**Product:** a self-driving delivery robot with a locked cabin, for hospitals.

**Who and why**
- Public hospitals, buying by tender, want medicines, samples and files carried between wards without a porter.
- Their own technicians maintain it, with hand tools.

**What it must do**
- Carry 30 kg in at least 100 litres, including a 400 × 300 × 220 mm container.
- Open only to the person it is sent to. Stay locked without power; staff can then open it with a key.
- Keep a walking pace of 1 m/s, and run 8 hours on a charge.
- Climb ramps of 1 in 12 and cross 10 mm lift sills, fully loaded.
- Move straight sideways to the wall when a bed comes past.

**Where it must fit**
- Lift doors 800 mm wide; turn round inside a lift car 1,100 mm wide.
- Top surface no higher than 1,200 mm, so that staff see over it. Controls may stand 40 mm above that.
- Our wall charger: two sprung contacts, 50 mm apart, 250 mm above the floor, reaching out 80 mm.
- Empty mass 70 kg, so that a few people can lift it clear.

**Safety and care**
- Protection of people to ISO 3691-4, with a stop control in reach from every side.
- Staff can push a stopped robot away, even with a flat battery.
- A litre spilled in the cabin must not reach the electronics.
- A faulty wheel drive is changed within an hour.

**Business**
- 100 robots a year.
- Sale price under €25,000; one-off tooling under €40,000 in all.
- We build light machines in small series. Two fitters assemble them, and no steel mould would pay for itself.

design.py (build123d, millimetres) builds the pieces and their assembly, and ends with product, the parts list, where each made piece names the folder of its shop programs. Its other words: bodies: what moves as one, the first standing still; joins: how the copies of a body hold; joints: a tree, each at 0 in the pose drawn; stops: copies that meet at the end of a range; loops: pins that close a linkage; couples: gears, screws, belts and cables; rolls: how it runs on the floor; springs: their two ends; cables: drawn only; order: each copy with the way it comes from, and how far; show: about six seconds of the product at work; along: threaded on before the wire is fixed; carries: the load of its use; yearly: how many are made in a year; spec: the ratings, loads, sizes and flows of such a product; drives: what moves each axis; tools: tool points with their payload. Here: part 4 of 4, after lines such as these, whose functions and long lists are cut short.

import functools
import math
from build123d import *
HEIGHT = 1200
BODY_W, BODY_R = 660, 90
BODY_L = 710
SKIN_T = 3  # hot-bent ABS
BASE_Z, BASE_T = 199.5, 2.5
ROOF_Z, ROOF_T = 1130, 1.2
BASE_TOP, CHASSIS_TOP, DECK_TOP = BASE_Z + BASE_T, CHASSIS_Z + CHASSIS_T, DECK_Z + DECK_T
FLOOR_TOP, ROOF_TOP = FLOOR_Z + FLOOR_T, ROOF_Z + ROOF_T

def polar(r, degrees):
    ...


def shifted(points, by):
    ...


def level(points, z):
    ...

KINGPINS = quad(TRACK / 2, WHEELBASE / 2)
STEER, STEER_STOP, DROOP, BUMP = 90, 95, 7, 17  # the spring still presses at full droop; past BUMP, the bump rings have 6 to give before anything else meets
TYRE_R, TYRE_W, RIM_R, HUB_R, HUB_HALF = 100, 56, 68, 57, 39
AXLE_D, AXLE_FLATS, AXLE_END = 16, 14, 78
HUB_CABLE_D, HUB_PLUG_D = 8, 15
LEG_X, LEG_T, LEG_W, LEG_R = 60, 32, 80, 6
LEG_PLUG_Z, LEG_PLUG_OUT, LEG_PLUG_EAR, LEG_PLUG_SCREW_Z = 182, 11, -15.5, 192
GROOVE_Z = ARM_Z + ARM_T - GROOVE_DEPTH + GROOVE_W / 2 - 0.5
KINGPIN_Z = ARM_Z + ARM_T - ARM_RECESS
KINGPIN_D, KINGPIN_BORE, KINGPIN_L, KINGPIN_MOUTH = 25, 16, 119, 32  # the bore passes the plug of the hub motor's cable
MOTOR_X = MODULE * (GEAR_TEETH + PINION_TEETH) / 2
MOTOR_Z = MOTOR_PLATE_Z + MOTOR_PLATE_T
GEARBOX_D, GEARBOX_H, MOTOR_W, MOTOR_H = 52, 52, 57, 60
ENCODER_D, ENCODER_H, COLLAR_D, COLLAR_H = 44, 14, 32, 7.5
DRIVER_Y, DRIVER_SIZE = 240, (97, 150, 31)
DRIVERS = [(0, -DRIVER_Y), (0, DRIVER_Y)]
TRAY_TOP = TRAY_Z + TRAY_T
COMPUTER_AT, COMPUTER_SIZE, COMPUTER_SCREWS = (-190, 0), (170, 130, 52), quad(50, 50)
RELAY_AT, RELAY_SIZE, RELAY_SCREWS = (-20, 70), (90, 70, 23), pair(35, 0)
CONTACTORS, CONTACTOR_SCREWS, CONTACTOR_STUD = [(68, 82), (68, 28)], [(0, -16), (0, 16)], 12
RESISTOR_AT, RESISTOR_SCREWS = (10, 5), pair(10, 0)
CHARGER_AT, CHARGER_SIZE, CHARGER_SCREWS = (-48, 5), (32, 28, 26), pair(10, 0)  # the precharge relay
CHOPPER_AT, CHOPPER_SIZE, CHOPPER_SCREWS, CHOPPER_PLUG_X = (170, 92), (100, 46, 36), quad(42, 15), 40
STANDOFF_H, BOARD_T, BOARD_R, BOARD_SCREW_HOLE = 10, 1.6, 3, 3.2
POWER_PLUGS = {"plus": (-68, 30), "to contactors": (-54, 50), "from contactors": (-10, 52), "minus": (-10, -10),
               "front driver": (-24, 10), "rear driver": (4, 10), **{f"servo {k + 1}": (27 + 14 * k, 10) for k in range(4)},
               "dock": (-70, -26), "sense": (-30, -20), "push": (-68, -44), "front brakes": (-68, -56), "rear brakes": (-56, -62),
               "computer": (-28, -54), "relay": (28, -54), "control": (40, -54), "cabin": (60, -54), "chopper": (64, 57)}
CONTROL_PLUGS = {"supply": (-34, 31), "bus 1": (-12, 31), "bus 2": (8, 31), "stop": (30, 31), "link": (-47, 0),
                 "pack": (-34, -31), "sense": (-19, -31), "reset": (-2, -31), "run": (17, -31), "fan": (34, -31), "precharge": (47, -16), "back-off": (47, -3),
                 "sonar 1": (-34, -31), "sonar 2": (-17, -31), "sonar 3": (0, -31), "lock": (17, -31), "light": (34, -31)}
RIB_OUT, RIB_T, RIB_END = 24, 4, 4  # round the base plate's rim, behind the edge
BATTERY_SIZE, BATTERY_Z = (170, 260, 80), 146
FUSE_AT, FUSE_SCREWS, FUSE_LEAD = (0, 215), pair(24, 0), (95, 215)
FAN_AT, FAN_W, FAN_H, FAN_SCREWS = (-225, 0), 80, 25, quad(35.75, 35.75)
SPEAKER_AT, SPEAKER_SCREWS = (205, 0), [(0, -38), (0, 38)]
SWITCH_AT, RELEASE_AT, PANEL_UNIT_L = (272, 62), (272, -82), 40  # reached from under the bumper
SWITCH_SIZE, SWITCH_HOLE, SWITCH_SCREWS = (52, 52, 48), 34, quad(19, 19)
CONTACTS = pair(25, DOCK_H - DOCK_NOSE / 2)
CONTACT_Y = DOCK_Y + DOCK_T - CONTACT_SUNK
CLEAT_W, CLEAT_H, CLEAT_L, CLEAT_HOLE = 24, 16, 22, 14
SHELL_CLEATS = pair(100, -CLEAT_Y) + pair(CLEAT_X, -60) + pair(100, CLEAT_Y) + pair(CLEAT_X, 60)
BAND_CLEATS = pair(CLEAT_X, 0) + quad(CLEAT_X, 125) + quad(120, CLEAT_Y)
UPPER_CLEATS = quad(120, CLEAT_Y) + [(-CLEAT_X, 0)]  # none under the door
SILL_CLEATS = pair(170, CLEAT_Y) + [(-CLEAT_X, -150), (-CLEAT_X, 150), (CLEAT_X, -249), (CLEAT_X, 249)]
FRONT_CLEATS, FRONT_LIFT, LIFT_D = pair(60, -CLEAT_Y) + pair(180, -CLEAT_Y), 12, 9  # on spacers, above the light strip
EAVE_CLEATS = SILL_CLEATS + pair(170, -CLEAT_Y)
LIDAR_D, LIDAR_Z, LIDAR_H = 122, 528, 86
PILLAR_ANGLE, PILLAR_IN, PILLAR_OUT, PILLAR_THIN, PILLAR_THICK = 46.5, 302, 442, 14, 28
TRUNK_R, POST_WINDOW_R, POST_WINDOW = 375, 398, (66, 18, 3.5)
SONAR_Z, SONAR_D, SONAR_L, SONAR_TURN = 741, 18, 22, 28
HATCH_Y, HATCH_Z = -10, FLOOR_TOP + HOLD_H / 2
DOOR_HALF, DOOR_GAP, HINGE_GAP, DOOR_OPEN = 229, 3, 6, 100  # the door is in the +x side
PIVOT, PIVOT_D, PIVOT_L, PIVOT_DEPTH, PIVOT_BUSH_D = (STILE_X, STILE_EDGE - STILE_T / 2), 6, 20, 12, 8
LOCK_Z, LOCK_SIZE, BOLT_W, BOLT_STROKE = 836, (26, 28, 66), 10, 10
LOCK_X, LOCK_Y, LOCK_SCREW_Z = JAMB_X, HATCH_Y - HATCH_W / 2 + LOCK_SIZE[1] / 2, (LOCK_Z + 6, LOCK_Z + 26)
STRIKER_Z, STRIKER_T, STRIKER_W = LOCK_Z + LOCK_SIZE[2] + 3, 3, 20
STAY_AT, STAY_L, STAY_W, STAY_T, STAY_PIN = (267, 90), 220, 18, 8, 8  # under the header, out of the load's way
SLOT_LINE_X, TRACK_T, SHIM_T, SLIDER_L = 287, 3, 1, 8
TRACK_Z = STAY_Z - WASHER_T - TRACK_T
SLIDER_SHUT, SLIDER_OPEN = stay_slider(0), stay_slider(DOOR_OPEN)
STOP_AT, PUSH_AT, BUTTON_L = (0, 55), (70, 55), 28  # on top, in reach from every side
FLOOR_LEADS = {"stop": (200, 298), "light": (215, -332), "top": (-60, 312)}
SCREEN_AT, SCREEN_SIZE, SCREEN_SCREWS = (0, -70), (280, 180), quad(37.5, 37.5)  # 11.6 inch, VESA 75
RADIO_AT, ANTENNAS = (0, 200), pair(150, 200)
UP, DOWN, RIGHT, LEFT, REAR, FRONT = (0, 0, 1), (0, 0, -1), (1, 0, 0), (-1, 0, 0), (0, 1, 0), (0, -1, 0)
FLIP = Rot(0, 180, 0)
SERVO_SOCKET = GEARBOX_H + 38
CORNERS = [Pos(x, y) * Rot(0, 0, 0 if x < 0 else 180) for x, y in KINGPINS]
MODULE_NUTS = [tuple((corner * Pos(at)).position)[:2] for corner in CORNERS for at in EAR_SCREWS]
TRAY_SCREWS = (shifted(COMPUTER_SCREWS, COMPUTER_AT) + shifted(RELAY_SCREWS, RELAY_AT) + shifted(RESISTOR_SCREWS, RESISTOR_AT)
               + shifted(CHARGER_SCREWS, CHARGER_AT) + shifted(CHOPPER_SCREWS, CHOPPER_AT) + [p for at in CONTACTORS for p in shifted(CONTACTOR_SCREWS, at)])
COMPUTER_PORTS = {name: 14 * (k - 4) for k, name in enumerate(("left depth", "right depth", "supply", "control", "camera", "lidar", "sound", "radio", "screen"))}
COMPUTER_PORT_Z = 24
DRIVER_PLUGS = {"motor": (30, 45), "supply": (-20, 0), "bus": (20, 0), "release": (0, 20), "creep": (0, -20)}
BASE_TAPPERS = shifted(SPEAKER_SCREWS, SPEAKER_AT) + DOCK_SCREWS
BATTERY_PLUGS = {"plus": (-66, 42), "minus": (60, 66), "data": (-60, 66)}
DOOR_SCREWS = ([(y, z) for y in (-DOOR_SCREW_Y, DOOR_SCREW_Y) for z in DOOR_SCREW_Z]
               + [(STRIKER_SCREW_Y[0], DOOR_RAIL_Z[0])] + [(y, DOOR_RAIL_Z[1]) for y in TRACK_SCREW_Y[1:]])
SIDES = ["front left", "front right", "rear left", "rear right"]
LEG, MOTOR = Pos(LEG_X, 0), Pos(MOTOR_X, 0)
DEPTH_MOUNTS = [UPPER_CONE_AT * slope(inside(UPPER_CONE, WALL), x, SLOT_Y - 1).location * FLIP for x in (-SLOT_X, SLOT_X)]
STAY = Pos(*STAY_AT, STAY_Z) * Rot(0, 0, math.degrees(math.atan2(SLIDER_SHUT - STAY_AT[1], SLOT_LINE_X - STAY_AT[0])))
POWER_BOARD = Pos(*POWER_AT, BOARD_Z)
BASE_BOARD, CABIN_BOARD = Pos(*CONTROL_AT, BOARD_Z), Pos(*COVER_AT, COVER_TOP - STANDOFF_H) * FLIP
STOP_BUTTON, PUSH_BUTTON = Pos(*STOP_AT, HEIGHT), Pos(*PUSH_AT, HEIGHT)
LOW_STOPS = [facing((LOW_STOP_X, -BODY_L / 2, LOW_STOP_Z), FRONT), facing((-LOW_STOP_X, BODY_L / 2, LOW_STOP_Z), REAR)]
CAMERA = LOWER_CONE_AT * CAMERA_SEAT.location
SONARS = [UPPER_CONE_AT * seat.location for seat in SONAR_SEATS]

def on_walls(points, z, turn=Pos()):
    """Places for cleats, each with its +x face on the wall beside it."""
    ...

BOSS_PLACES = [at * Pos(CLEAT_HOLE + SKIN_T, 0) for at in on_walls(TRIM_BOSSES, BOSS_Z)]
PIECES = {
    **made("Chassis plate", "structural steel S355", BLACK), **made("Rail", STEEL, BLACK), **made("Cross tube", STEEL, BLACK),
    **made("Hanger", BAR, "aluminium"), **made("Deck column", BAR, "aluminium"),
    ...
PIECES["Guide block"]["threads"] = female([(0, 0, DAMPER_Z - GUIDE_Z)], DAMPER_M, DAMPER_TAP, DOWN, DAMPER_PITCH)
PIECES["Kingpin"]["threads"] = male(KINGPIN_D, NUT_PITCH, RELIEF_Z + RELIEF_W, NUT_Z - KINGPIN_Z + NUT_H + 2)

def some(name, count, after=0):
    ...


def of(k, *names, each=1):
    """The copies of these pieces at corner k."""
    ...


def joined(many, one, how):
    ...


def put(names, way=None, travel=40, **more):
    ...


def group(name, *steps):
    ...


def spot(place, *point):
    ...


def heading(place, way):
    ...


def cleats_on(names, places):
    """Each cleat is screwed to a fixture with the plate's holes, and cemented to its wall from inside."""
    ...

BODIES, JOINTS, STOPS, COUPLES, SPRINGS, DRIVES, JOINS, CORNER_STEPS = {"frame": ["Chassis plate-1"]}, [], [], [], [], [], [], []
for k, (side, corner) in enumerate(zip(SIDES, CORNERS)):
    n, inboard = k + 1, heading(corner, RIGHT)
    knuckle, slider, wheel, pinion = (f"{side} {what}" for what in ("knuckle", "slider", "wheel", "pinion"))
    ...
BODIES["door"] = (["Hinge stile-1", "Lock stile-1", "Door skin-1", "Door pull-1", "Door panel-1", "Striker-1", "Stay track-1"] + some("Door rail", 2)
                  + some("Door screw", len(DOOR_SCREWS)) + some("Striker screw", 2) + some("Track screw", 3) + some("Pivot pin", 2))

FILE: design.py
BODIES["stay"] = ["Stay link-1", "Stay slider-1", "Stay shim-1", "Wave washer-1"] + some("Friction washer", 2)
BODIES["bolt"] = ["Lock bolt-1"]
JOINTS += [{"name": "bolt", "type": "slide", "on": "frame", "moves": "bolt", "at": [LOCK_X, LOCK_Y, STRIKER_Z - 12], "axis": DOWN, "range": [0, BOLT_STROKE]},
           {"name": "door", "type": "hinge", "on": "frame", "moves": "door", "at": [*PIVOT, HATCH_Z], "axis": UP, "range": [0, DOOR_OPEN],
            "after": {"bolt": BOLT_STROKE}, "holds_by": ["Friction washer-2", "Stay track-1"]},
           {"name": "stay", "type": "hinge", "on": "frame", "moves": "stay", "at": spot(STAY, 0, 0, STAY_T / 2), "axis": UP}]
LOOPS = [{"between": ["door", "stay"], "type": "slot", "at": [SLOT_LINE_X, SLIDER_SHUT, TRACK_Z + TRACK_T / 2], "axis": UP, "along": REAR}]
STOPS += [{"joint": "door", "at": DOOR_OPEN, "between": ["Stay track-1", "Stay slider-1"]}]
# The gasket puts about 30 N on the bolt, which then takes 12 N to draw
DRIVES += [{"joint": "bolt", "by": ["Lock case-1", "Lock bolt-1"], "rated": 40, "peak": 60, "speed": 25}]

WALLS, HATCH_BARS = ["End wall-1", "End wall-2", "Back wall-1"], ["Jamb-1", "Jamb-2", "Sill-1", "Header-1"]
WALL_NUTS = [some("Wall nut", 2, 2 * k) + some("Wall nut", 2, 6 + 2 * k) for k in range(3)]
LOWER_BAND_CLEATS, UPPER_BAND_CLEATS = some("Band cleat", len(BAND_CLEATS)), some("Band cleat", len(UPPER_CLEATS), len(BAND_CLEATS))
SKIN_CLEATS = SILL_CLEATS + EAVE_CLEATS + FRONT_CLEATS
# Threadlocker on all metal threads of the wheel modules, the frame and the door is not listed as a join
JOINS += (
    joined(some("Rail", 2) + some("Cross tube", 2), "Chassis plate-1", "weld") + joined(some("Bumper rib", 2), "Base plate-1", "weld")  # MIG, stitched
    + joined(some("Chassis nut", 12) + some("Module nut", len(MODULE_NUTS)), "Chassis plate-1", "press") + joined(some("Tray standoff", 10), "Electronics tray-1", "press")
    + joined(some("Base nut", 8) + some("Cradle nut", 4) + some("Fan nut", 4), "Base plate-1", "press") + [["Base grommet-1", "Base plate-1", "snap"]]
    + joined(some("Bumper rib", 2), "Lower trim-1", "glue") + joined(some("Shell pad", len(SHELL_CLEATS)), "Base plate-1", "glue")  # polyurethane
    + [[edge, rib, "glue"] for edge, rib in zip(some("Sensing edge", 2), some("Bumper rib", 2))]
    + joined(some("Battery pad", 2), "Battery cradle-1", "glue")
    + joined(some("Battery strap", 2), "Battery cradle-1", "tie") + joined(some("Battery strap", 2), "Battery-1", "tie")  # cinched by hook and loop
    + joined(some("Trim boss", 6), "Upper trim-1", "glue") + joined(some("Trim boss", 6, 6), "Upper trim-2", "glue")  # solvent cement, as for the cleats
    + joined(some("Shell cleat", 4) + some("Trim boss", 6), "Front shell-1", "glue") + joined(some("Shell cleat", 4, 4) + some("Trim boss", 6, 6), "Rear shell-1", "glue")
    + joined(some("Deck nut", 4), "Waist deck-1", "press") + joined(LOWER_BAND_CLEATS + ["Lidar seal-1"], "Lower cone-1", "glue")
    + joined(UPPER_BAND_CLEATS + some("Camera cleat", 4) + some("Slot window", 2) + some("Ultrasonic sensor", 3), "Upper cone-1", "glue")
    + joined(some("Floor nut", 8) + ["Pivot bush-1"], "Cabin floor-1", "press") + joined(some("Floor grommet", 3), "Cabin floor-1", "snap")
    + joined(some("Cover standoff", 4), "Floor cover-1", "press") + [[nut, wall, "press"] for wall, nuts in zip(WALLS, WALL_NUTS) for nut in nuts]
    + joined(HATCH_BARS, "Door frame-1", "glue") + [["Lock conduit-1", "Sill-1", "glue"], ["Cover gasket-1", "Floor cover-1", "glue"]]
    + [[spacer, cleat, "glue"] for spacer, cleat in zip(some("Cleat spacer", 4), some("Cabin cleat", 4, 14))]
    + joined(some("Cabin cleat", len(SKIN_CLEATS)) + ["Light diffuser-1"], "Cabin skin-1", "glue") + [["LED strip-1", "Light diffuser-1", "glue"], ["Door gasket-1", "Door frame-1", "glue"]]
    + joined(["Hinge stile-1", "Lock stile-1", "Door pull-1"] + some("Door rail", 2), "Door skin-1", "glue")
    + joined(some("Pivot pin", 2), "Hinge stile-1", "press") + [["Pivot bush-2", "Roof-1", "press"]]
    + joined(some("Roof beam", 3), "Roof-1", "glue")  # structural acrylic, as for the door
    + joined(["Radio-1"] + some("Antenna", 2), "Roof-1", "glue") + [["Visor-1", "Cap-1", "glue"]])  # foam tape

ORDER = [
    put("Chassis plate-1"), put(some("Chassis nut", 12), DOWN), put(some("Module nut", len(MODULE_NUTS)), UP), put(some("Rail", 2), DOWN), put(some("Cross tube", 2), UP),
    put(some("Hanger", 8), DOWN), put(some("Hanger screw", 8), UP),
    group("dock", put("Dock block-1"), put(some("Dock contact", 2), REAR), put(some("Contact screw", 4) + some("Terminal screw", 2), FRONT)),
    group("skirt", put("Base plate-1"), put(some("Base nut", 8) + some("Cradle nut", 4), UP), put(some("Fan nut", 4), DOWN),
          put("Bumper rib-1", FRONT, 420), put("Bumper rib-2", REAR, 420), put(["Base grommet-1"] + some("Shell pad", len(SHELL_CLEATS)), UP),
          put(["Fan-1", "Speaker-1"], UP), put(some("Fan screw", 4), UP), put("@dock", UP), put(some("Base screw", len(BASE_TAPPERS)), DOWN),
          put("Main switch-1", UP), put(some("Switch screw", 4), DOWN), put("Key release-1", DOWN, 60), put("Panel nut-2", UP, 50), put("Lower trim-1", DOWN),
          put("Sensing edge-1", FRONT, 420), put("Sensing edge-2", REAR, 420), put("Fuse holder-1", DOWN), put(some("Fuse screw", 2), DOWN)),
    put("@skirt", DOWN, 100), put(some("Hanger screw", 8, 8), DOWN),
    put(some("Wheel driver", 2) + some("Rubber mount", 4), UP), put(some("Driver screw", 8), UP),
    group("tray", put("Electronics tray-1"), put(some("Tray standoff", 10), DOWN, 15),
          put(["Computer-1", "Safety relay-1", "Precharge resistor-1", "Precharge relay-1", "Brake chopper-1"] + some("Contactor", 2), UP),
          put(some("Unit screw", len(TRAY_SCREWS)), DOWN), put(["Power board-1", "Base board-1"], UP), put(some("Tray board screw", 10), UP)),
    put("@tray", UP), put(some("Tray screw", 4), UP),
    group("battery", put("Battery cradle-1"), put(some("Battery pad", 2), UP, 70), put("Battery-1", UP, 70), put(some("Battery strap", 2), in_place="tied")),
    put("@battery", DOWN, 100), put(some("Cradle screw", 4), DOWN),
    # With the main fuse out, the base is wired from above: all screw terminals are made fast now, and every later lead ends in a plug

    group("lidar", put("Lidar pedestal-1"), put("Lidar-1", UP), put(some("Lidar screw", 4), DOWN)),
    group("lower cone", put("Lower cone-1"), *cleats_on(LOWER_BAND_CLEATS, on_walls(BAND_CLEATS, 0)), put("Lidar seal-1", DOWN, 10),
          put("Front camera-1", heading(CAMERA, UP)), put("Panel nut-1", heading(CAMERA, DOWN))),
    group("waist", put("Waist deck-1"), put(some("Deck nut", 4), DOWN), put("@lidar", UP), put(some("Pedestal screw", 4), UP),
          put(some("Deck column", 8), DOWN), put(some("Column screw", 8), UP), put(some("Post", 4), UP), put(some("Post screw", 8), DOWN),
          put("@lower cone", UP, 380), put(some("Shell rest", len(BAND_CLEATS)), DOWN), put(some("Rest screw", len(BAND_CLEATS)), DOWN)),
    put("@waist", UP, 180), put(some("Column screw", 8, 8), DOWN),

    # Each corner is built and run on the bench; on a stand it goes in, and comes out again, from below on six screws
    *CORNER_STEPS,
    *[put(of(k, "Hub stator", "Hub rotor", "Hub cover", "Tyre"), DOWN, 130) for k in range(4)],
    put(some("Axle clamp", 4), DOWN), put(some("Clamp screw", 16), DOWN),

    put(some("Pillar cover", 2) + some("Mirrored pillar cover", 2), UP, 330),
    group("upper cone", put("Upper cone-1"), *cleats_on(UPPER_BAND_CLEATS, on_walls(UPPER_CLEATS, 0)),
          *[put(name, heading(at, UP)) for name, at in zip(some("Ultrasonic sensor", 3), SONARS)],
          put(some("Slot window", 2), heading(DEPTH_MOUNTS[0], DOWN), 10), put(some("Camera cleat", 4), heading(DEPTH_MOUNTS[0], UP), 20),
          put(some("Depth camera", 2), heading(DEPTH_MOUNTS[0], UP), 25), put(some("Camera screw", 4), heading(DEPTH_MOUNTS[0], UP), 25)),
    put("@upper cone", UP, 170),

    *[group(wall, put(wall), put(nuts[:2], UP, 10), put(nuts[2:], DOWN, 10)) for wall, nuts in zip(WALLS, WALL_NUTS)],
    group("door frame", put("Door frame-1"), put(some("Jamb", 2), LEFT), put(["Sill-1", "Header-1"], LEFT), put("Door gasket-1", RIGHT),
          put("Stay block-1", LEFT), put(some("Stay block screw", 2), LEFT)),
    group("door", put("Door panel-1"), put(["Hinge stile-1", "Lock stile-1"], RIGHT), put(some("Door rail", 2), RIGHT), put(["Striker-1", "Stay track-1"], LEFT),
          put(some("Door screw", len(DOOR_SCREWS)) + some("Striker screw", 2) + some("Track screw", 3), LEFT),
          put("Pivot pin-1", DOWN), put("Pivot pin-2", UP), put("Door skin-1", RIGHT), put("Door pull-1", RIGHT),
          put("Friction washer-1", UP), put("Stay link-1", UP), *[put(copy, DOWN) for copy in ("Friction washer-2", "Stay shim-1", "Wave washer-1", "Stay slider-1")]),
    group("skin", put("Cabin skin-1"), put("Light diffuser-1", DOWN), put("LED strip-1", REAR),
          put("Stop button-2", FRONT), put("Stop button-3", REAR), put("Panel nut-5", REAR), put("Panel nut-6", FRONT),
          *cleats_on(some("Cabin cleat", len(SKIN_CLEATS)), on_walls(SKIN_CLEATS, 0)), put(some("Cleat spacer", 4), DOWN)),
    group("cabin", put("Cabin floor-1"), put(some("Floor grommet", 3) + ["Pivot bush-1"], UP), put(some("Floor nut", 8), DOWN),
          put("@door", UP), put("@door frame", LEFT, 80), put(some("Jamb screw", 2) + some("Sill screw", 4), DOWN), put("Stay washer-1", LEFT), put("Stay pivot-1", DOWN),
          put(["Lock case-1", "Lock bolt-1"], path=[[0, 0, -15], [-60, 0, 0]]), put(some("Lock screw", 2), FRONT), put("Lock conduit-1", DOWN, 100),
          *[put(f"@{wall}", UP, 380) for wall in WALLS], put(some("Wall screw", 6), DOWN),
          put("@skin", UP, 390), put(some("Skin screw", 6) + some("Front skin screw", 4), DOWN)),
    put("@cabin", UP, 60), put(some("Post screw", 8, 8) + some("Band screw", 5), UP, 400),
    group("floor cover", put("Floor cover-1"), put(some("Cover standoff", 4), UP), put(["Cabin board-1", "Cover gasket-1"], DOWN), put(some("Cabin board screw", 4), DOWN)),
    put("@floor cover", UP, 420), put(some("Cover screw", 8), UP),

    group("screen", put("Screen-1"), put(some("Screen spacer", 4), DOWN)),
    group("roof", put("Roof-1"), put("Pivot bush-2", DOWN), put(["Radio-1"] + some("Antenna", 2) + some("Roof beam", 3) + some("Cap spacer", 6) + some("Panel post", 6), UP),
          put("@screen", UP), put(some("Screen screw", 4) + some("Cap screw", 6, 6) + some("Panel screw", 6, 6), DOWN)),
    put("@roof", UP), put(some("Wall screw", 6, 6) + some("Jamb screw", 2, 2) + some("Header screw", 4) + some("Skin screw", 8, 6), UP),
    put("Cap-1", UP, 80), put(some("Cap screw", 6), UP), put("Visor-1", UP),
    group("top panel", put("Top panel-1"), put(["Stop button-1", "Push button-1"], UP), put(some("Panel nut", 2, 2), DOWN)),
    put("@top panel", UP), put(some("Panel washer", 6), UP), put(some("Panel screw", 6), UP),

    # The leads from above and from the corners are plugged in through the open sides; then the shells close the base, each on six screws
    *[group(shell, put(shell), *cleats_on(some("Shell cleat", 4, 4 * k), on_walls(SHELL_CLEATS[4 * k:], 0)),
            *[put(boss, heading(at, RIGHT), 10) for boss, at in zip(some("Trim boss", 6, 6 * k), BOSS_PLACES[6 * k:])], put(f"Upper trim-{k + 1}", UP, 190))
      for k, shell in enumerate(("Front shell-1", "Rear shell-1"))],
    put("@Front shell-1", FRONT, 420), put("@Rear shell-1", REAR, 420), put(some("Shell screw", len(SHELL_CLEATS)), DOWN),
    put(some("Seam screw", 2), LEFT), put(some("Seam screw", 2, 2), RIGHT), put("Belly pan-1", DOWN, 210), put(some("Pan screw", 6), DOWN),
]


# ================================================================ cables
def lead(d, *corners, finish="black rubber"):
    """A cable on the frame, straight from corner to corner and bent at three and a half diameters."""
    way = [Vector(c) for c in corners]
    through = [(way[0], way[1] - way[0])]
    for a, b, c in zip(way, way[1:], way[2:]):
        u, v = (b - a).normalized(), (c - b).normalized()
        cut = 3.5 * d * math.tan(math.radians(u.get_angle(v)) / 2)
        through += [(b - u * cut, u), (b + v * cut, v)]
    through.append((way[-1], way[-1] - way[-2]))
    return {"d": d, "finish": finish, "through": [["frame", list(p), list(u.normalized())] for p, u in through]}


def above(point, z):
    return (point[0], point[1], z)


def arch(d, start, end, z, *via, **more):
    """From one upright plug to another, across at height z."""
    return lead(d, start, above(start, z), *level(via, z), above(end, z), end, **more)


def on_power(name, x=0, y=0):
    return spot(POWER_BOARD * Pos(x, y), *POWER_PLUGS[name], BOARD_T + PLUG_H)


def on_control(place, name):
    return spot(place, *CONTROL_PLUGS[name], BOARD_T + PLUG_H)


def on_driver(k, x, y):
    return (x, DRIVERS[k][1] + y, CHASSIS_TOP + DRIVER_SIZE[2] + 6)


def on_relay(x, side):
    return (RELAY_AT[0] + x, RELAY_AT[1] + side * (RELAY_SIZE[1] / 2 - 8), TRAY_TOP + RELAY_SIZE[2] + 6)


def on_charger(x, y):
    return (CHARGER_AT[0] + x, CHARGER_AT[1] + y, TRAY_TOP + CHARGER_SIZE[2] + 6)


def to_computer(name, z, out=22):
    """The last corners of a cable that comes across at height z."""
    x, y, port = COMPUTER_AT[0] - COMPUTER_SIZE[0] / 2 - 3, COMPUTER_PORTS[name], TRAY_TOP + COMPUTER_PORT_Z
    return [(x - out, y, z), (x - out, y, port), (x, y, port)]


def under_floor(d, name, *route):
    """From a plug of the cabin's board, across under the cabin floor."""
    start = on_control(CABIN_BOARD, name)
    return lead(d, start, above(start, LOOM_Z), *route)


def down_pillar(turn, shift, z):
    """From under the cabin floor down a pillar, round the hub motor's cable and through the waist deck, to height z."""
    x, y = polar(TRUNK_R + shift, turn)
    way = [(math.copysign(u, x), math.copysign(v, y)) for u, v in ((abs(x) + 36, abs(y) - 40), (abs(x), 100))]
    return [(x, y, LOOM_TOP), (x, y, TRUNK_Z), *level(way, TRUNK_Z), (*way[-1], z)]


def behind(place, *depths):
    return [spot(place, 0, 0, -depth) for depth in depths]


RED = "#b0231c rubber"
PLUG_H, LOOM_Z, LOOM_TOP, TRUNK_Z = 8, 712, 736, 424
MAIN_D = 8  # 16 mm2
EDGE_LEADS = [(296, -22), (-296, 80)]  # they come in between the ribs' ends, and rise here
HUB_ARCH_Z = 457  # the hub motor's cable is free for 550 from the kingpin's foot to its driver, so that steering twists it by 165 degrees a metre
CABLES = []

for k, (side, corner) in enumerate(zip(SIDES, CORNERS)):
    x, y = KINGPINS[k]
    sx, sy = math.copysign(1, x), math.copysign(1, y)
    socket = on_driver(k // 2, sx * DRIVER_PLUGS["motor"][0], -sy * DRIVER_PLUGS["motor"][1])
    bend_r, far = 3 * HUB_CABLE_D, (HUB_CABLE_D - KINGPIN_BORE) / 2 + 0.5
    # The loop bows inboard and to one side; it is 128 long, and full droop takes 105
    loop = [("slider", (AXLE_END, 0, TYRE_R), RIGHT), ("slider", (AXLE_END + 24.5, 21, TYRE_R + 11), (0.05, 0.83, 0.55)),
            ("knuckle", (AXLE_END + 11.5, 23, LEG_PLUG_Z - 32), (-0.3, -0.8, 0.53)), ("knuckle", (LEG_X + LEG_T / 2 + LEG_PLUG_OUT, 0, LEG_PLUG_Z), UP)]
    leg = [("knuckle", (LEG_X + LEG_T / 2 + 0.5, 0, GROOVE_Z), LEFT), ("knuckle", (far + bend_r, 0, GROOVE_Z), LEFT), ("knuckle", (far, 0, GROOVE_Z + bend_r), UP)]
    loop, leg = ([[f"{side} {body}", spot(corner, *at), heading(corner, way)] for body, at, way in run] for run in (loop, leg))
    hub = arch(HUB_CABLE_D, (x, y, KINGPIN_Z + KINGPIN_L - 10), socket, HUB_ARCH_Z)
    servo, plug_at, z = spot(corner * MOTOR, MOTOR_W / 2 + 4, 0, MOTOR_Z + SERVO_SOCKET), on_power(f"servo {k + 1}"), 362 + 8 * (k % 2)
    bend = (sx * 138, y)
    CABLES += [{**hub, "through": loop}, {**hub, "through": leg + hub["through"]},
               lead(5, servo, above(bend, servo[2]), above(bend, z), (bend[0], sy * 104, z), (plug_at[0], sy * 104, z), above(plug_at, z), plug_at),
               lead(3, spot(corner, 19, 0, MOTOR_Z + ENCODER_H), spot(corner, 19, 0, MOTOR_Z + 57), spot(corner, MOTOR_X - MOTOR_W / 2, 0, MOTOR_Z + 57))]

BATTERY_END, FUSE_Z = BATTERY_SIZE[1] / 2 + 3, BASE_Z - 11
PACK = {name: (x, BATTERY_END, BATTERY_Z + z) for name, (x, z) in BATTERY_PLUGS.items()}
SWITCH_IN, SWITCH_OUT = (SWITCH_AT[0] - SWITCH_SIZE[0] / 2, SWITCH_AT[1], 242), (SWITCH_AT[0] + 16, SWITCH_AT[1] - SWITCH_SIZE[1] / 2, 236)
STUDS = [(x, y + s * CONTACTOR_STUD, TRAY_TOP + 44) for x, y in CONTACTORS for s in (1, -1)]
PLUS, MINUS = on_power("plus"), on_power("minus")
CABLES += [
    lead(MAIN_D, PACK["plus"], (PACK["plus"][0], FUSE_AT[1], FUSE_Z), (-35, FUSE_AT[1], FUSE_Z), finish=RED),
    lead(MAIN_D, (35, FUSE_AT[1], FUSE_Z - 4), (*FUSE_LEAD, BASE_Z - 53), (*FUSE_LEAD, SWITCH_IN[2]), (150, *SWITCH_IN[1:]), SWITCH_IN, finish=RED),
    lead(MAIN_D, SWITCH_OUT, (SWITCH_OUT[0], 6, SWITCH_OUT[2]), (304, 6, 296), (304, 6, 352), above(PLUS, 352), PLUS, finish=RED),
    lead(MAIN_D, PACK["minus"], (60, 190, PACK["minus"][2]), (60, 190, 342), (112, 130, 342), above(MINUS, 342), MINUS),
    lead(3, PACK["data"], (-60, 190, PACK["data"][2]), (-60, 190, 340), (-75, 120, 340), above(on_control(BASE_BOARD, "pack"), 340), on_control(BASE_BOARD, "pack")),
    arch(MAIN_D, on_power("to contactors"), STUDS[0], 364, finish=RED), arch(MAIN_D, STUDS[3], on_power("from contactors"), 374, finish=RED),
    lead(MAIN_D, above(STUDS[1], STUDS[1][2] - 1), above(STUDS[2], STUDS[2][2] - 1), finish=RED),
    lead(2, (RESISTOR_AT[0] + 22, RESISTOR_AT[1], TRAY_TOP + 8), (41, RESISTOR_AT[1], TRAY_TOP + 8), (41, *STUDS[3][1:]), STUDS[3], finish=RED),
    lead(2, (RESISTOR_AT[0] - 22, RESISTOR_AT[1], TRAY_TOP + 8), (-21, RESISTOR_AT[1], TRAY_TOP + 8), (-21, RESISTOR_AT[1], 328), above(on_charger(8, 0), 328), on_charger(8, 0), finish=RED),
    lead(2, on_charger(0, 7), above(on_charger(0, 7), STUDS[2][2]), STUDS[2], finish=RED),
    arch(2.5, on_control(BASE_BOARD, "precharge"), on_charger(-8, -5), 332, (on_charger(-8, -5)[0], on_control(BASE_BOARD, "precharge")[1])),
    arch(5, on_power("chopper"), (CHOPPER_AT[0] + CHOPPER_PLUG_X, CHOPPER_AT[1], TRAY_TOP + CHOPPER_SIZE[2] + 6), 350),
    *[lead(3, (x, CONTACT_Y - 2, BASE_TOP + z), (x, 300, BASE_TOP + z), (80 + 4 * s, 260, BASE_TOP + z), (80 + 4 * s, 260, 328),
           (on_power("dock", 0, 2.5 * s)[0] - 20 + 3 * s, 130, 328), above(on_power("dock", 0, 2.5 * s), 328), on_power("dock", 0, 2.5 * s), finish=colour)
      for s, (x, z), colour in zip((-1, 1), CONTACTS, ("black rubber", RED))],
    # The key release's Bowden cable takes wider bends than a lead does
    lead(3, (LOCK_X + 2.2, LOCK_Y, LOCK_Z), (LOCK_X + 2.2, LOCK_Y, LOOM_TOP), *down_pillar(-PILLAR_ANGLE, 8, 350),
         (300, -100, 335), (300, -100, 300), (300, RELEASE_AT[1], 275), (*RELEASE_AT, 258), (*RELEASE_AT, BASE_Z + PANEL_UNIT_L)),
    arch(3, on_control(BASE_BOARD, "reset"), on_relay(20, -1), 340), arch(3, on_control(BASE_BOARD, "back-off"), on_relay(2, -1), 348),
    *[arch(3, on_relay(x, s), on_driver(k, *DRIVER_PLUGS["creep"]), 350) for k, (x, s) in enumerate(((-36, -1), (10, 1)))],
    *[lead(3, on_relay(30, s), above(on_relay(30, s), 335), (35, y, 335), (35, y, 305), (x - 20, y, 305)) for s, (x, y) in zip((1, -1), CONTACTORS)],
    lead(2.5, on_control(BASE_BOARD, "run"), above(on_control(BASE_BOARD, "run"), 318), (CONTACTORS[1][0], -30, 318), (CONTACTORS[1][0], CONTACTORS[1][1] - 23, 318)),
    arch(3, on_power("sense"), on_control(BASE_BOARD, "sense"), 338),
    *[arch(3, on_power(name), on_driver(k, *DRIVER_PLUGS["release"]), 346) for k, name in enumerate(("front brakes", "rear brakes"))],
    arch(3, on_power("relay"), on_relay(32, -1), 342),
    arch(4, on_relay(10, -1), on_control(BASE_BOARD, "stop"), 336),
    arch(4, on_power("control"), on_control(BASE_BOARD, "supply"), 345, (on_power("control")[0], -95), (on_control(BASE_BOARD, "supply")[0], -95)),
    lead(4, on_power("computer"), above(on_power("computer"), 352), *to_computer("supply", 352)),
    lead(4, on_control(BASE_BOARD, "link"), above(on_control(BASE_BOARD, "link"), 344), *to_computer("control", 344, 16)),
    *[arch(8, on_power(name), on_driver(k, *DRIVER_PLUGS["supply"]), 384, (on_power(name)[0], s * 130), (DRIVER_PLUGS["supply"][0], s * 130))
      for k, (name, s) in enumerate((("front driver", -1), ("rear driver", 1)))],
    *[arch(4, on_control(BASE_BOARD, f"bus {k + 1}"), on_driver(k, *DRIVER_PLUGS["bus"]), 356) for k in range(2)],
    lead(3, (FAN_AT[0] - FAN_W / 2, -30, BASE_TOP + 15), (-297, -30, BASE_TOP + 15), (-297, -80, BASE_TOP + 15), (-297, -80, 326),
         above(on_control(BASE_BOARD, "fan"), 326), on_control(BASE_BOARD, "fan")),
    lead(3, (SPEAKER_AT[0], 20, BASE_TOP + 28), (SPEAKER_AT[0], 20, 260), (297, 60, 260), (297, 60, 378), (0, 30, 378), *to_computer("sound", 378, 14)),
    *[lead(2.5, *level([(s * (BODY_W / 2 + RIB_OUT), -2 * s), (x, -2 * s), (x, y)], BASE_TOP + 2.5), (x, y, 356),
           above(on_relay(s * 12 - 16, -1), 356), on_relay(s * 12 - 16, -1)) for s, (x, y) in zip((1, -1), EDGE_LEADS)],
    lead(6, (0, 0, LIDAR_Z - 10), (0, 0, 370), *to_computer("lidar", 370, 24)),
    lead(4, *behind(CAMERA, 30, 90), (0, -265, 365), (-70, -150, 365), *to_computer("camera", 365, 30)),

    lead(7, on_control(CABIN_BOARD, "supply"), above(on_control(CABIN_BOARD, "supply"), LOOM_Z - 12), (110, 160, LOOM_Z - 12), (170, 190, LOOM_TOP),
         *down_pillar(PILLAR_ANGLE, -4, 366), above(on_power("cabin"), 366), on_power("cabin")),
    *[lead(d, *behind(button, BUTTON_L, HEIGHT - z), (95, 140, z), (120 + 2 * s, 304, z), (120 + 2 * s, 304, ROOF_Z - 40), (FLOOR_LEADS["stop"][0] + 2 * s, FLOOR_LEADS["stop"][1], 820),
           (FLOOR_LEADS["stop"][0] + 2 * s, FLOOR_LEADS["stop"][1], LOOM_TOP), *down_pillar(PILLAR_ANGLE, 9 + 3 * s, 378), above(end, 378), end)
      for d, s, z, button, end in ((4, -1, ROOF_Z + 26, STOP_BUTTON, on_relay(-10, 1)), (3, 1, ROOF_Z + 31, PUSH_BUTTON, on_power("push")))],
    *[under_floor(3, f"sonar {k + 1}", (spot(at, 0, 0, 0)[0] * 0.6, -200, LOOM_Z + 8), *behind(at, 55, SONAR_L)) for k, at in enumerate(SONARS)],
    under_floor(3, "light", (150, -180, LOOM_Z), (FLOOR_LEADS["light"][0], -280, 730), (*FLOOR_LEADS["light"], 730), (*FLOOR_LEADS["light"], 768),
                (FLOOR_LEADS["light"][0], SKIN_T + 3 - BODY_L / 2, 766)),
    under_floor(4, "lock", (200, -130, LOOM_Z + 8), (LOCK_X - 1.8, LOCK_Y, LOOM_TOP), (LOCK_X - 1.8, LOCK_Y, LOCK_Z)),
    *[lead(4, *behind(mount * FLIP, CLEAT_H + 6, 44), (s * 150, -240, LOOM_TOP), *down_pillar(s * (90 - PILLAR_ANGLE) - 90, 0, 372), *to_computer(port, 372))
      for s, port, mount in zip((1, -1), ("right depth", "left depth"), DEPTH_MOUNTS)],
    *[lead(4, *level(start, z), (FLOOR_LEADS["top"][0] + s * 2.3, FLOOR_LEADS["top"][1], z), (FLOOR_LEADS["top"][0] + s * 2.3, FLOOR_LEADS["top"][1], LOOM_TOP),
           *down_pillar(180 - PILLAR_ANGLE, s * 3, 368), *to_computer(port, 368))
      for s, port, z, start in ((-1, "screen", ROOF_TOP + 46, shifted([(-60, 60), (-60, 300)], SCREEN_AT)), (1, "radio", ROOF_TOP + 12, shifted([(-25, 25), (-25, 65)], RADIO_AT)))],
    *[lead(2, (math.copysign(40, x), y, ROOF_TOP + 7), (x - math.copysign(15, x), y, ROOF_TOP + 7)) for x, y in ANTENNAS],
    # From the lower stop buttons up through the roof's windows to the top one
    *[lead(4, *behind(low, BUTTON_L, 50), above(rise, ROOF_Z - 40), *level([rise, turn, end], ROOF_Z + 26), above(end, HEIGHT - BUTTON_L))
      for low, rise, turn, end in zip(LOW_STOPS, ((120, -304), (-120, 304)), ((0, -190), (-95, 140)), ((0, 47), (-7, 55)))],
]

product = {
    "name": "Courier robot with locked cabin",
    "yearly": 100,
    "pieces": PIECES,
    "bodies": BODIES,
    "joins": JOINS,
    "joints": JOINTS,
    "stops": STOPS,
    "loops": LOOPS,
    "couples": COUPLES,
    "springs": SPRINGS,
    "drives": DRIVES,
    "rolls": {"along": FRONT, "wheels": [[f"{side} wheel", f"Tyre-{k + 1}"] for k, side in enumerate(SIDES)]},
    "tools": [{"on": "Cabin floor-1", "at": [0, 0, FLOOR_TOP], "payload_kg": 30}],
    "carries": [{"on": ["Cabin floor-1"], "newtons": 300}],
    # Rails
    #   battery 25.9 V (21 to 29.4), 78 A peak: pack - 80 A fuse - main switch - the power board's M5 terminals; 16 mm2 wire
    #   charge 29.8 V, 8 A: dock contacts - 10 A fuse - blocking diodes on the power board - battery rail; a bleeder keeps the contacts dead off the dock
    #   drives 25.9 V, 74 A peak: battery rail through two contactors in series; 24 A to each wheel driver (30 A fuse, XT60, 4 mm2),
    #     6.5 A to each servo (7.5 A fuse, VH plug, 1 mm2)
    #   braking: the chopper hangs on the drive rail behind both contactors (15 A fuse, XT30, 1.5 mm2) and holds it at 32 V, under the drives' 36;
    #     it takes up to 465 W, against 195 W and 78 J in a laden stop from 1.2 m/s
    #   logic 25.9 V, 4.5 A: battery rail, fused 7.5 A; computer, lidar, 12 V converter and, fused 3 A, the brakes' release
    #   12 V, 3 A: converter on the power board; safety relay, both contactors' coils, base and cabin board, lock, light strip, fan
    #   5 V, 0.5 A and 3.3 V: on base and cabin board, for sonars and logic; 5 V, 3 A: the computer's USB ports, for cameras, screen and radio
    # Plugs: on the base and the cabin board, two sockets take the same plug only where their pins are alike
    #   base board: supply XH 4, the four bus leads XH 3, stop XH 5, fan XH 2, run VH 2, precharge XA 2, reset PH 4, sense PH 3, back-off PH 2
    #   cabin board: supply XH 4, the three sonars PH 4, lock VH 4, light XH 2
    # Drivers, inputs and their cables
    #   hub motors with encoder and brake: front and rear wheel driver, 12 A peak a motor; one cable each (3 x 1.5 and 8 x 0.25 mm2), up the leg;
    #     it is laid in the steering arm before the kingpin goes on, and its upper plug passes the kingpin's bore
    #   steering servos: their own drivers, on plugs servo 1 to 4 (supply and CAN); each kingpin's encoder on its servo
    #   wheel drivers: supply from plugs front and rear driver, CAN from the base board's plugs bus 1 and 2
    #   three stop buttons in series, both sensing edges and the base board's field contact: the safety relay, whose two contacts each cut the drives, so that the brakes close.
    #     The first feeds the first contactor's coil. The second feeds pin 5 of the base board's plug stop, the only supply of the second contactor's coil (plug run)
    #     and the precharge relay's (plug precharge): the controller can hold these two open, but not shut. The other lead to the second contactor is its mirror contact's
    #   the field contact opens when lidar or cameras find something within the stopping distance, or the computer falls silent;
    #     within 0.3 m of anything, sideways and backward the robot creeps at 0.08 m/s: 2 mm to switch, 8 in 100 ms and 2 of braking take 12 of the edge's 15
    #   back-off: plug stop reports a pressed edge, and a dry contact on plug back-off asks the safety relay to override that edge, once and for 2 s at most.
    #     The relay meanwhile holds both wheel drivers to creep by their speed limit inputs, and the robot retraces 50 mm; stop buttons, field contact and the other edge stay live
    #   start: the base board's dry reset contact, in series with both mirror contacts, arms the relay, and the first contactor closes. The precharge relay then puts 2.2 ohm
    #     across the second for 0.2 s at most (13 A peak); against 10 W of idle drives the rail reaches 95% of a flat pack's 21 V, and plug run closes the second at 85% on plug sense
    #   push button: feeds the drivers' brake release inputs ahead of the contactors; with a flat pack, a lever on each hub frees its brake
    #   pack's charge, current and temperature: CAN to the base board's plug pack; the dock's voltage: plug sense
    #   lock with its door switch, light strip, three sonars: the cabin board, fed with 12 V and CAN up the rear right pillar
    #   depth cameras: the computer's ports, each down its front pillar; screen and radio: likewise, down the rear left pillar
    #   key release: a Bowden cable up the front right pillar to the lock
    #   lidar, front camera, speaker: the computer's ports; fan: the base board's switched output
    "cables": CABLES,
    "order": ORDER,
    "show": [
        {"light": True, "move": {"roll": 500}, "seconds": 1.5},
        {"move": {f"{side} steering": STEER for side in SIDES}, "seconds": 1},
        {"move": {f"{side} steering": 0 for side in SIDES}, "seconds": 1},
        {"move": {"bolt": BOLT_STROKE}, "seconds": 0.4},
        {"move": {"door": DOOR_OPEN}, "seconds": 1.2},
        {"move": {"door": 0}, "seconds": 1},
        {"move": {"bolt": 0}, "seconds": 0.4}],
    # 61 W standing, 32 W for the brakes, 10 W for idle drivers and 25 W for driving take 90% of the pack's 1165 Wh in 8.2 hours
    "spec": {"size": [None, None, HEIGHT], "grams": 70000, "volts": 25.9, "run_hours": 8},
}
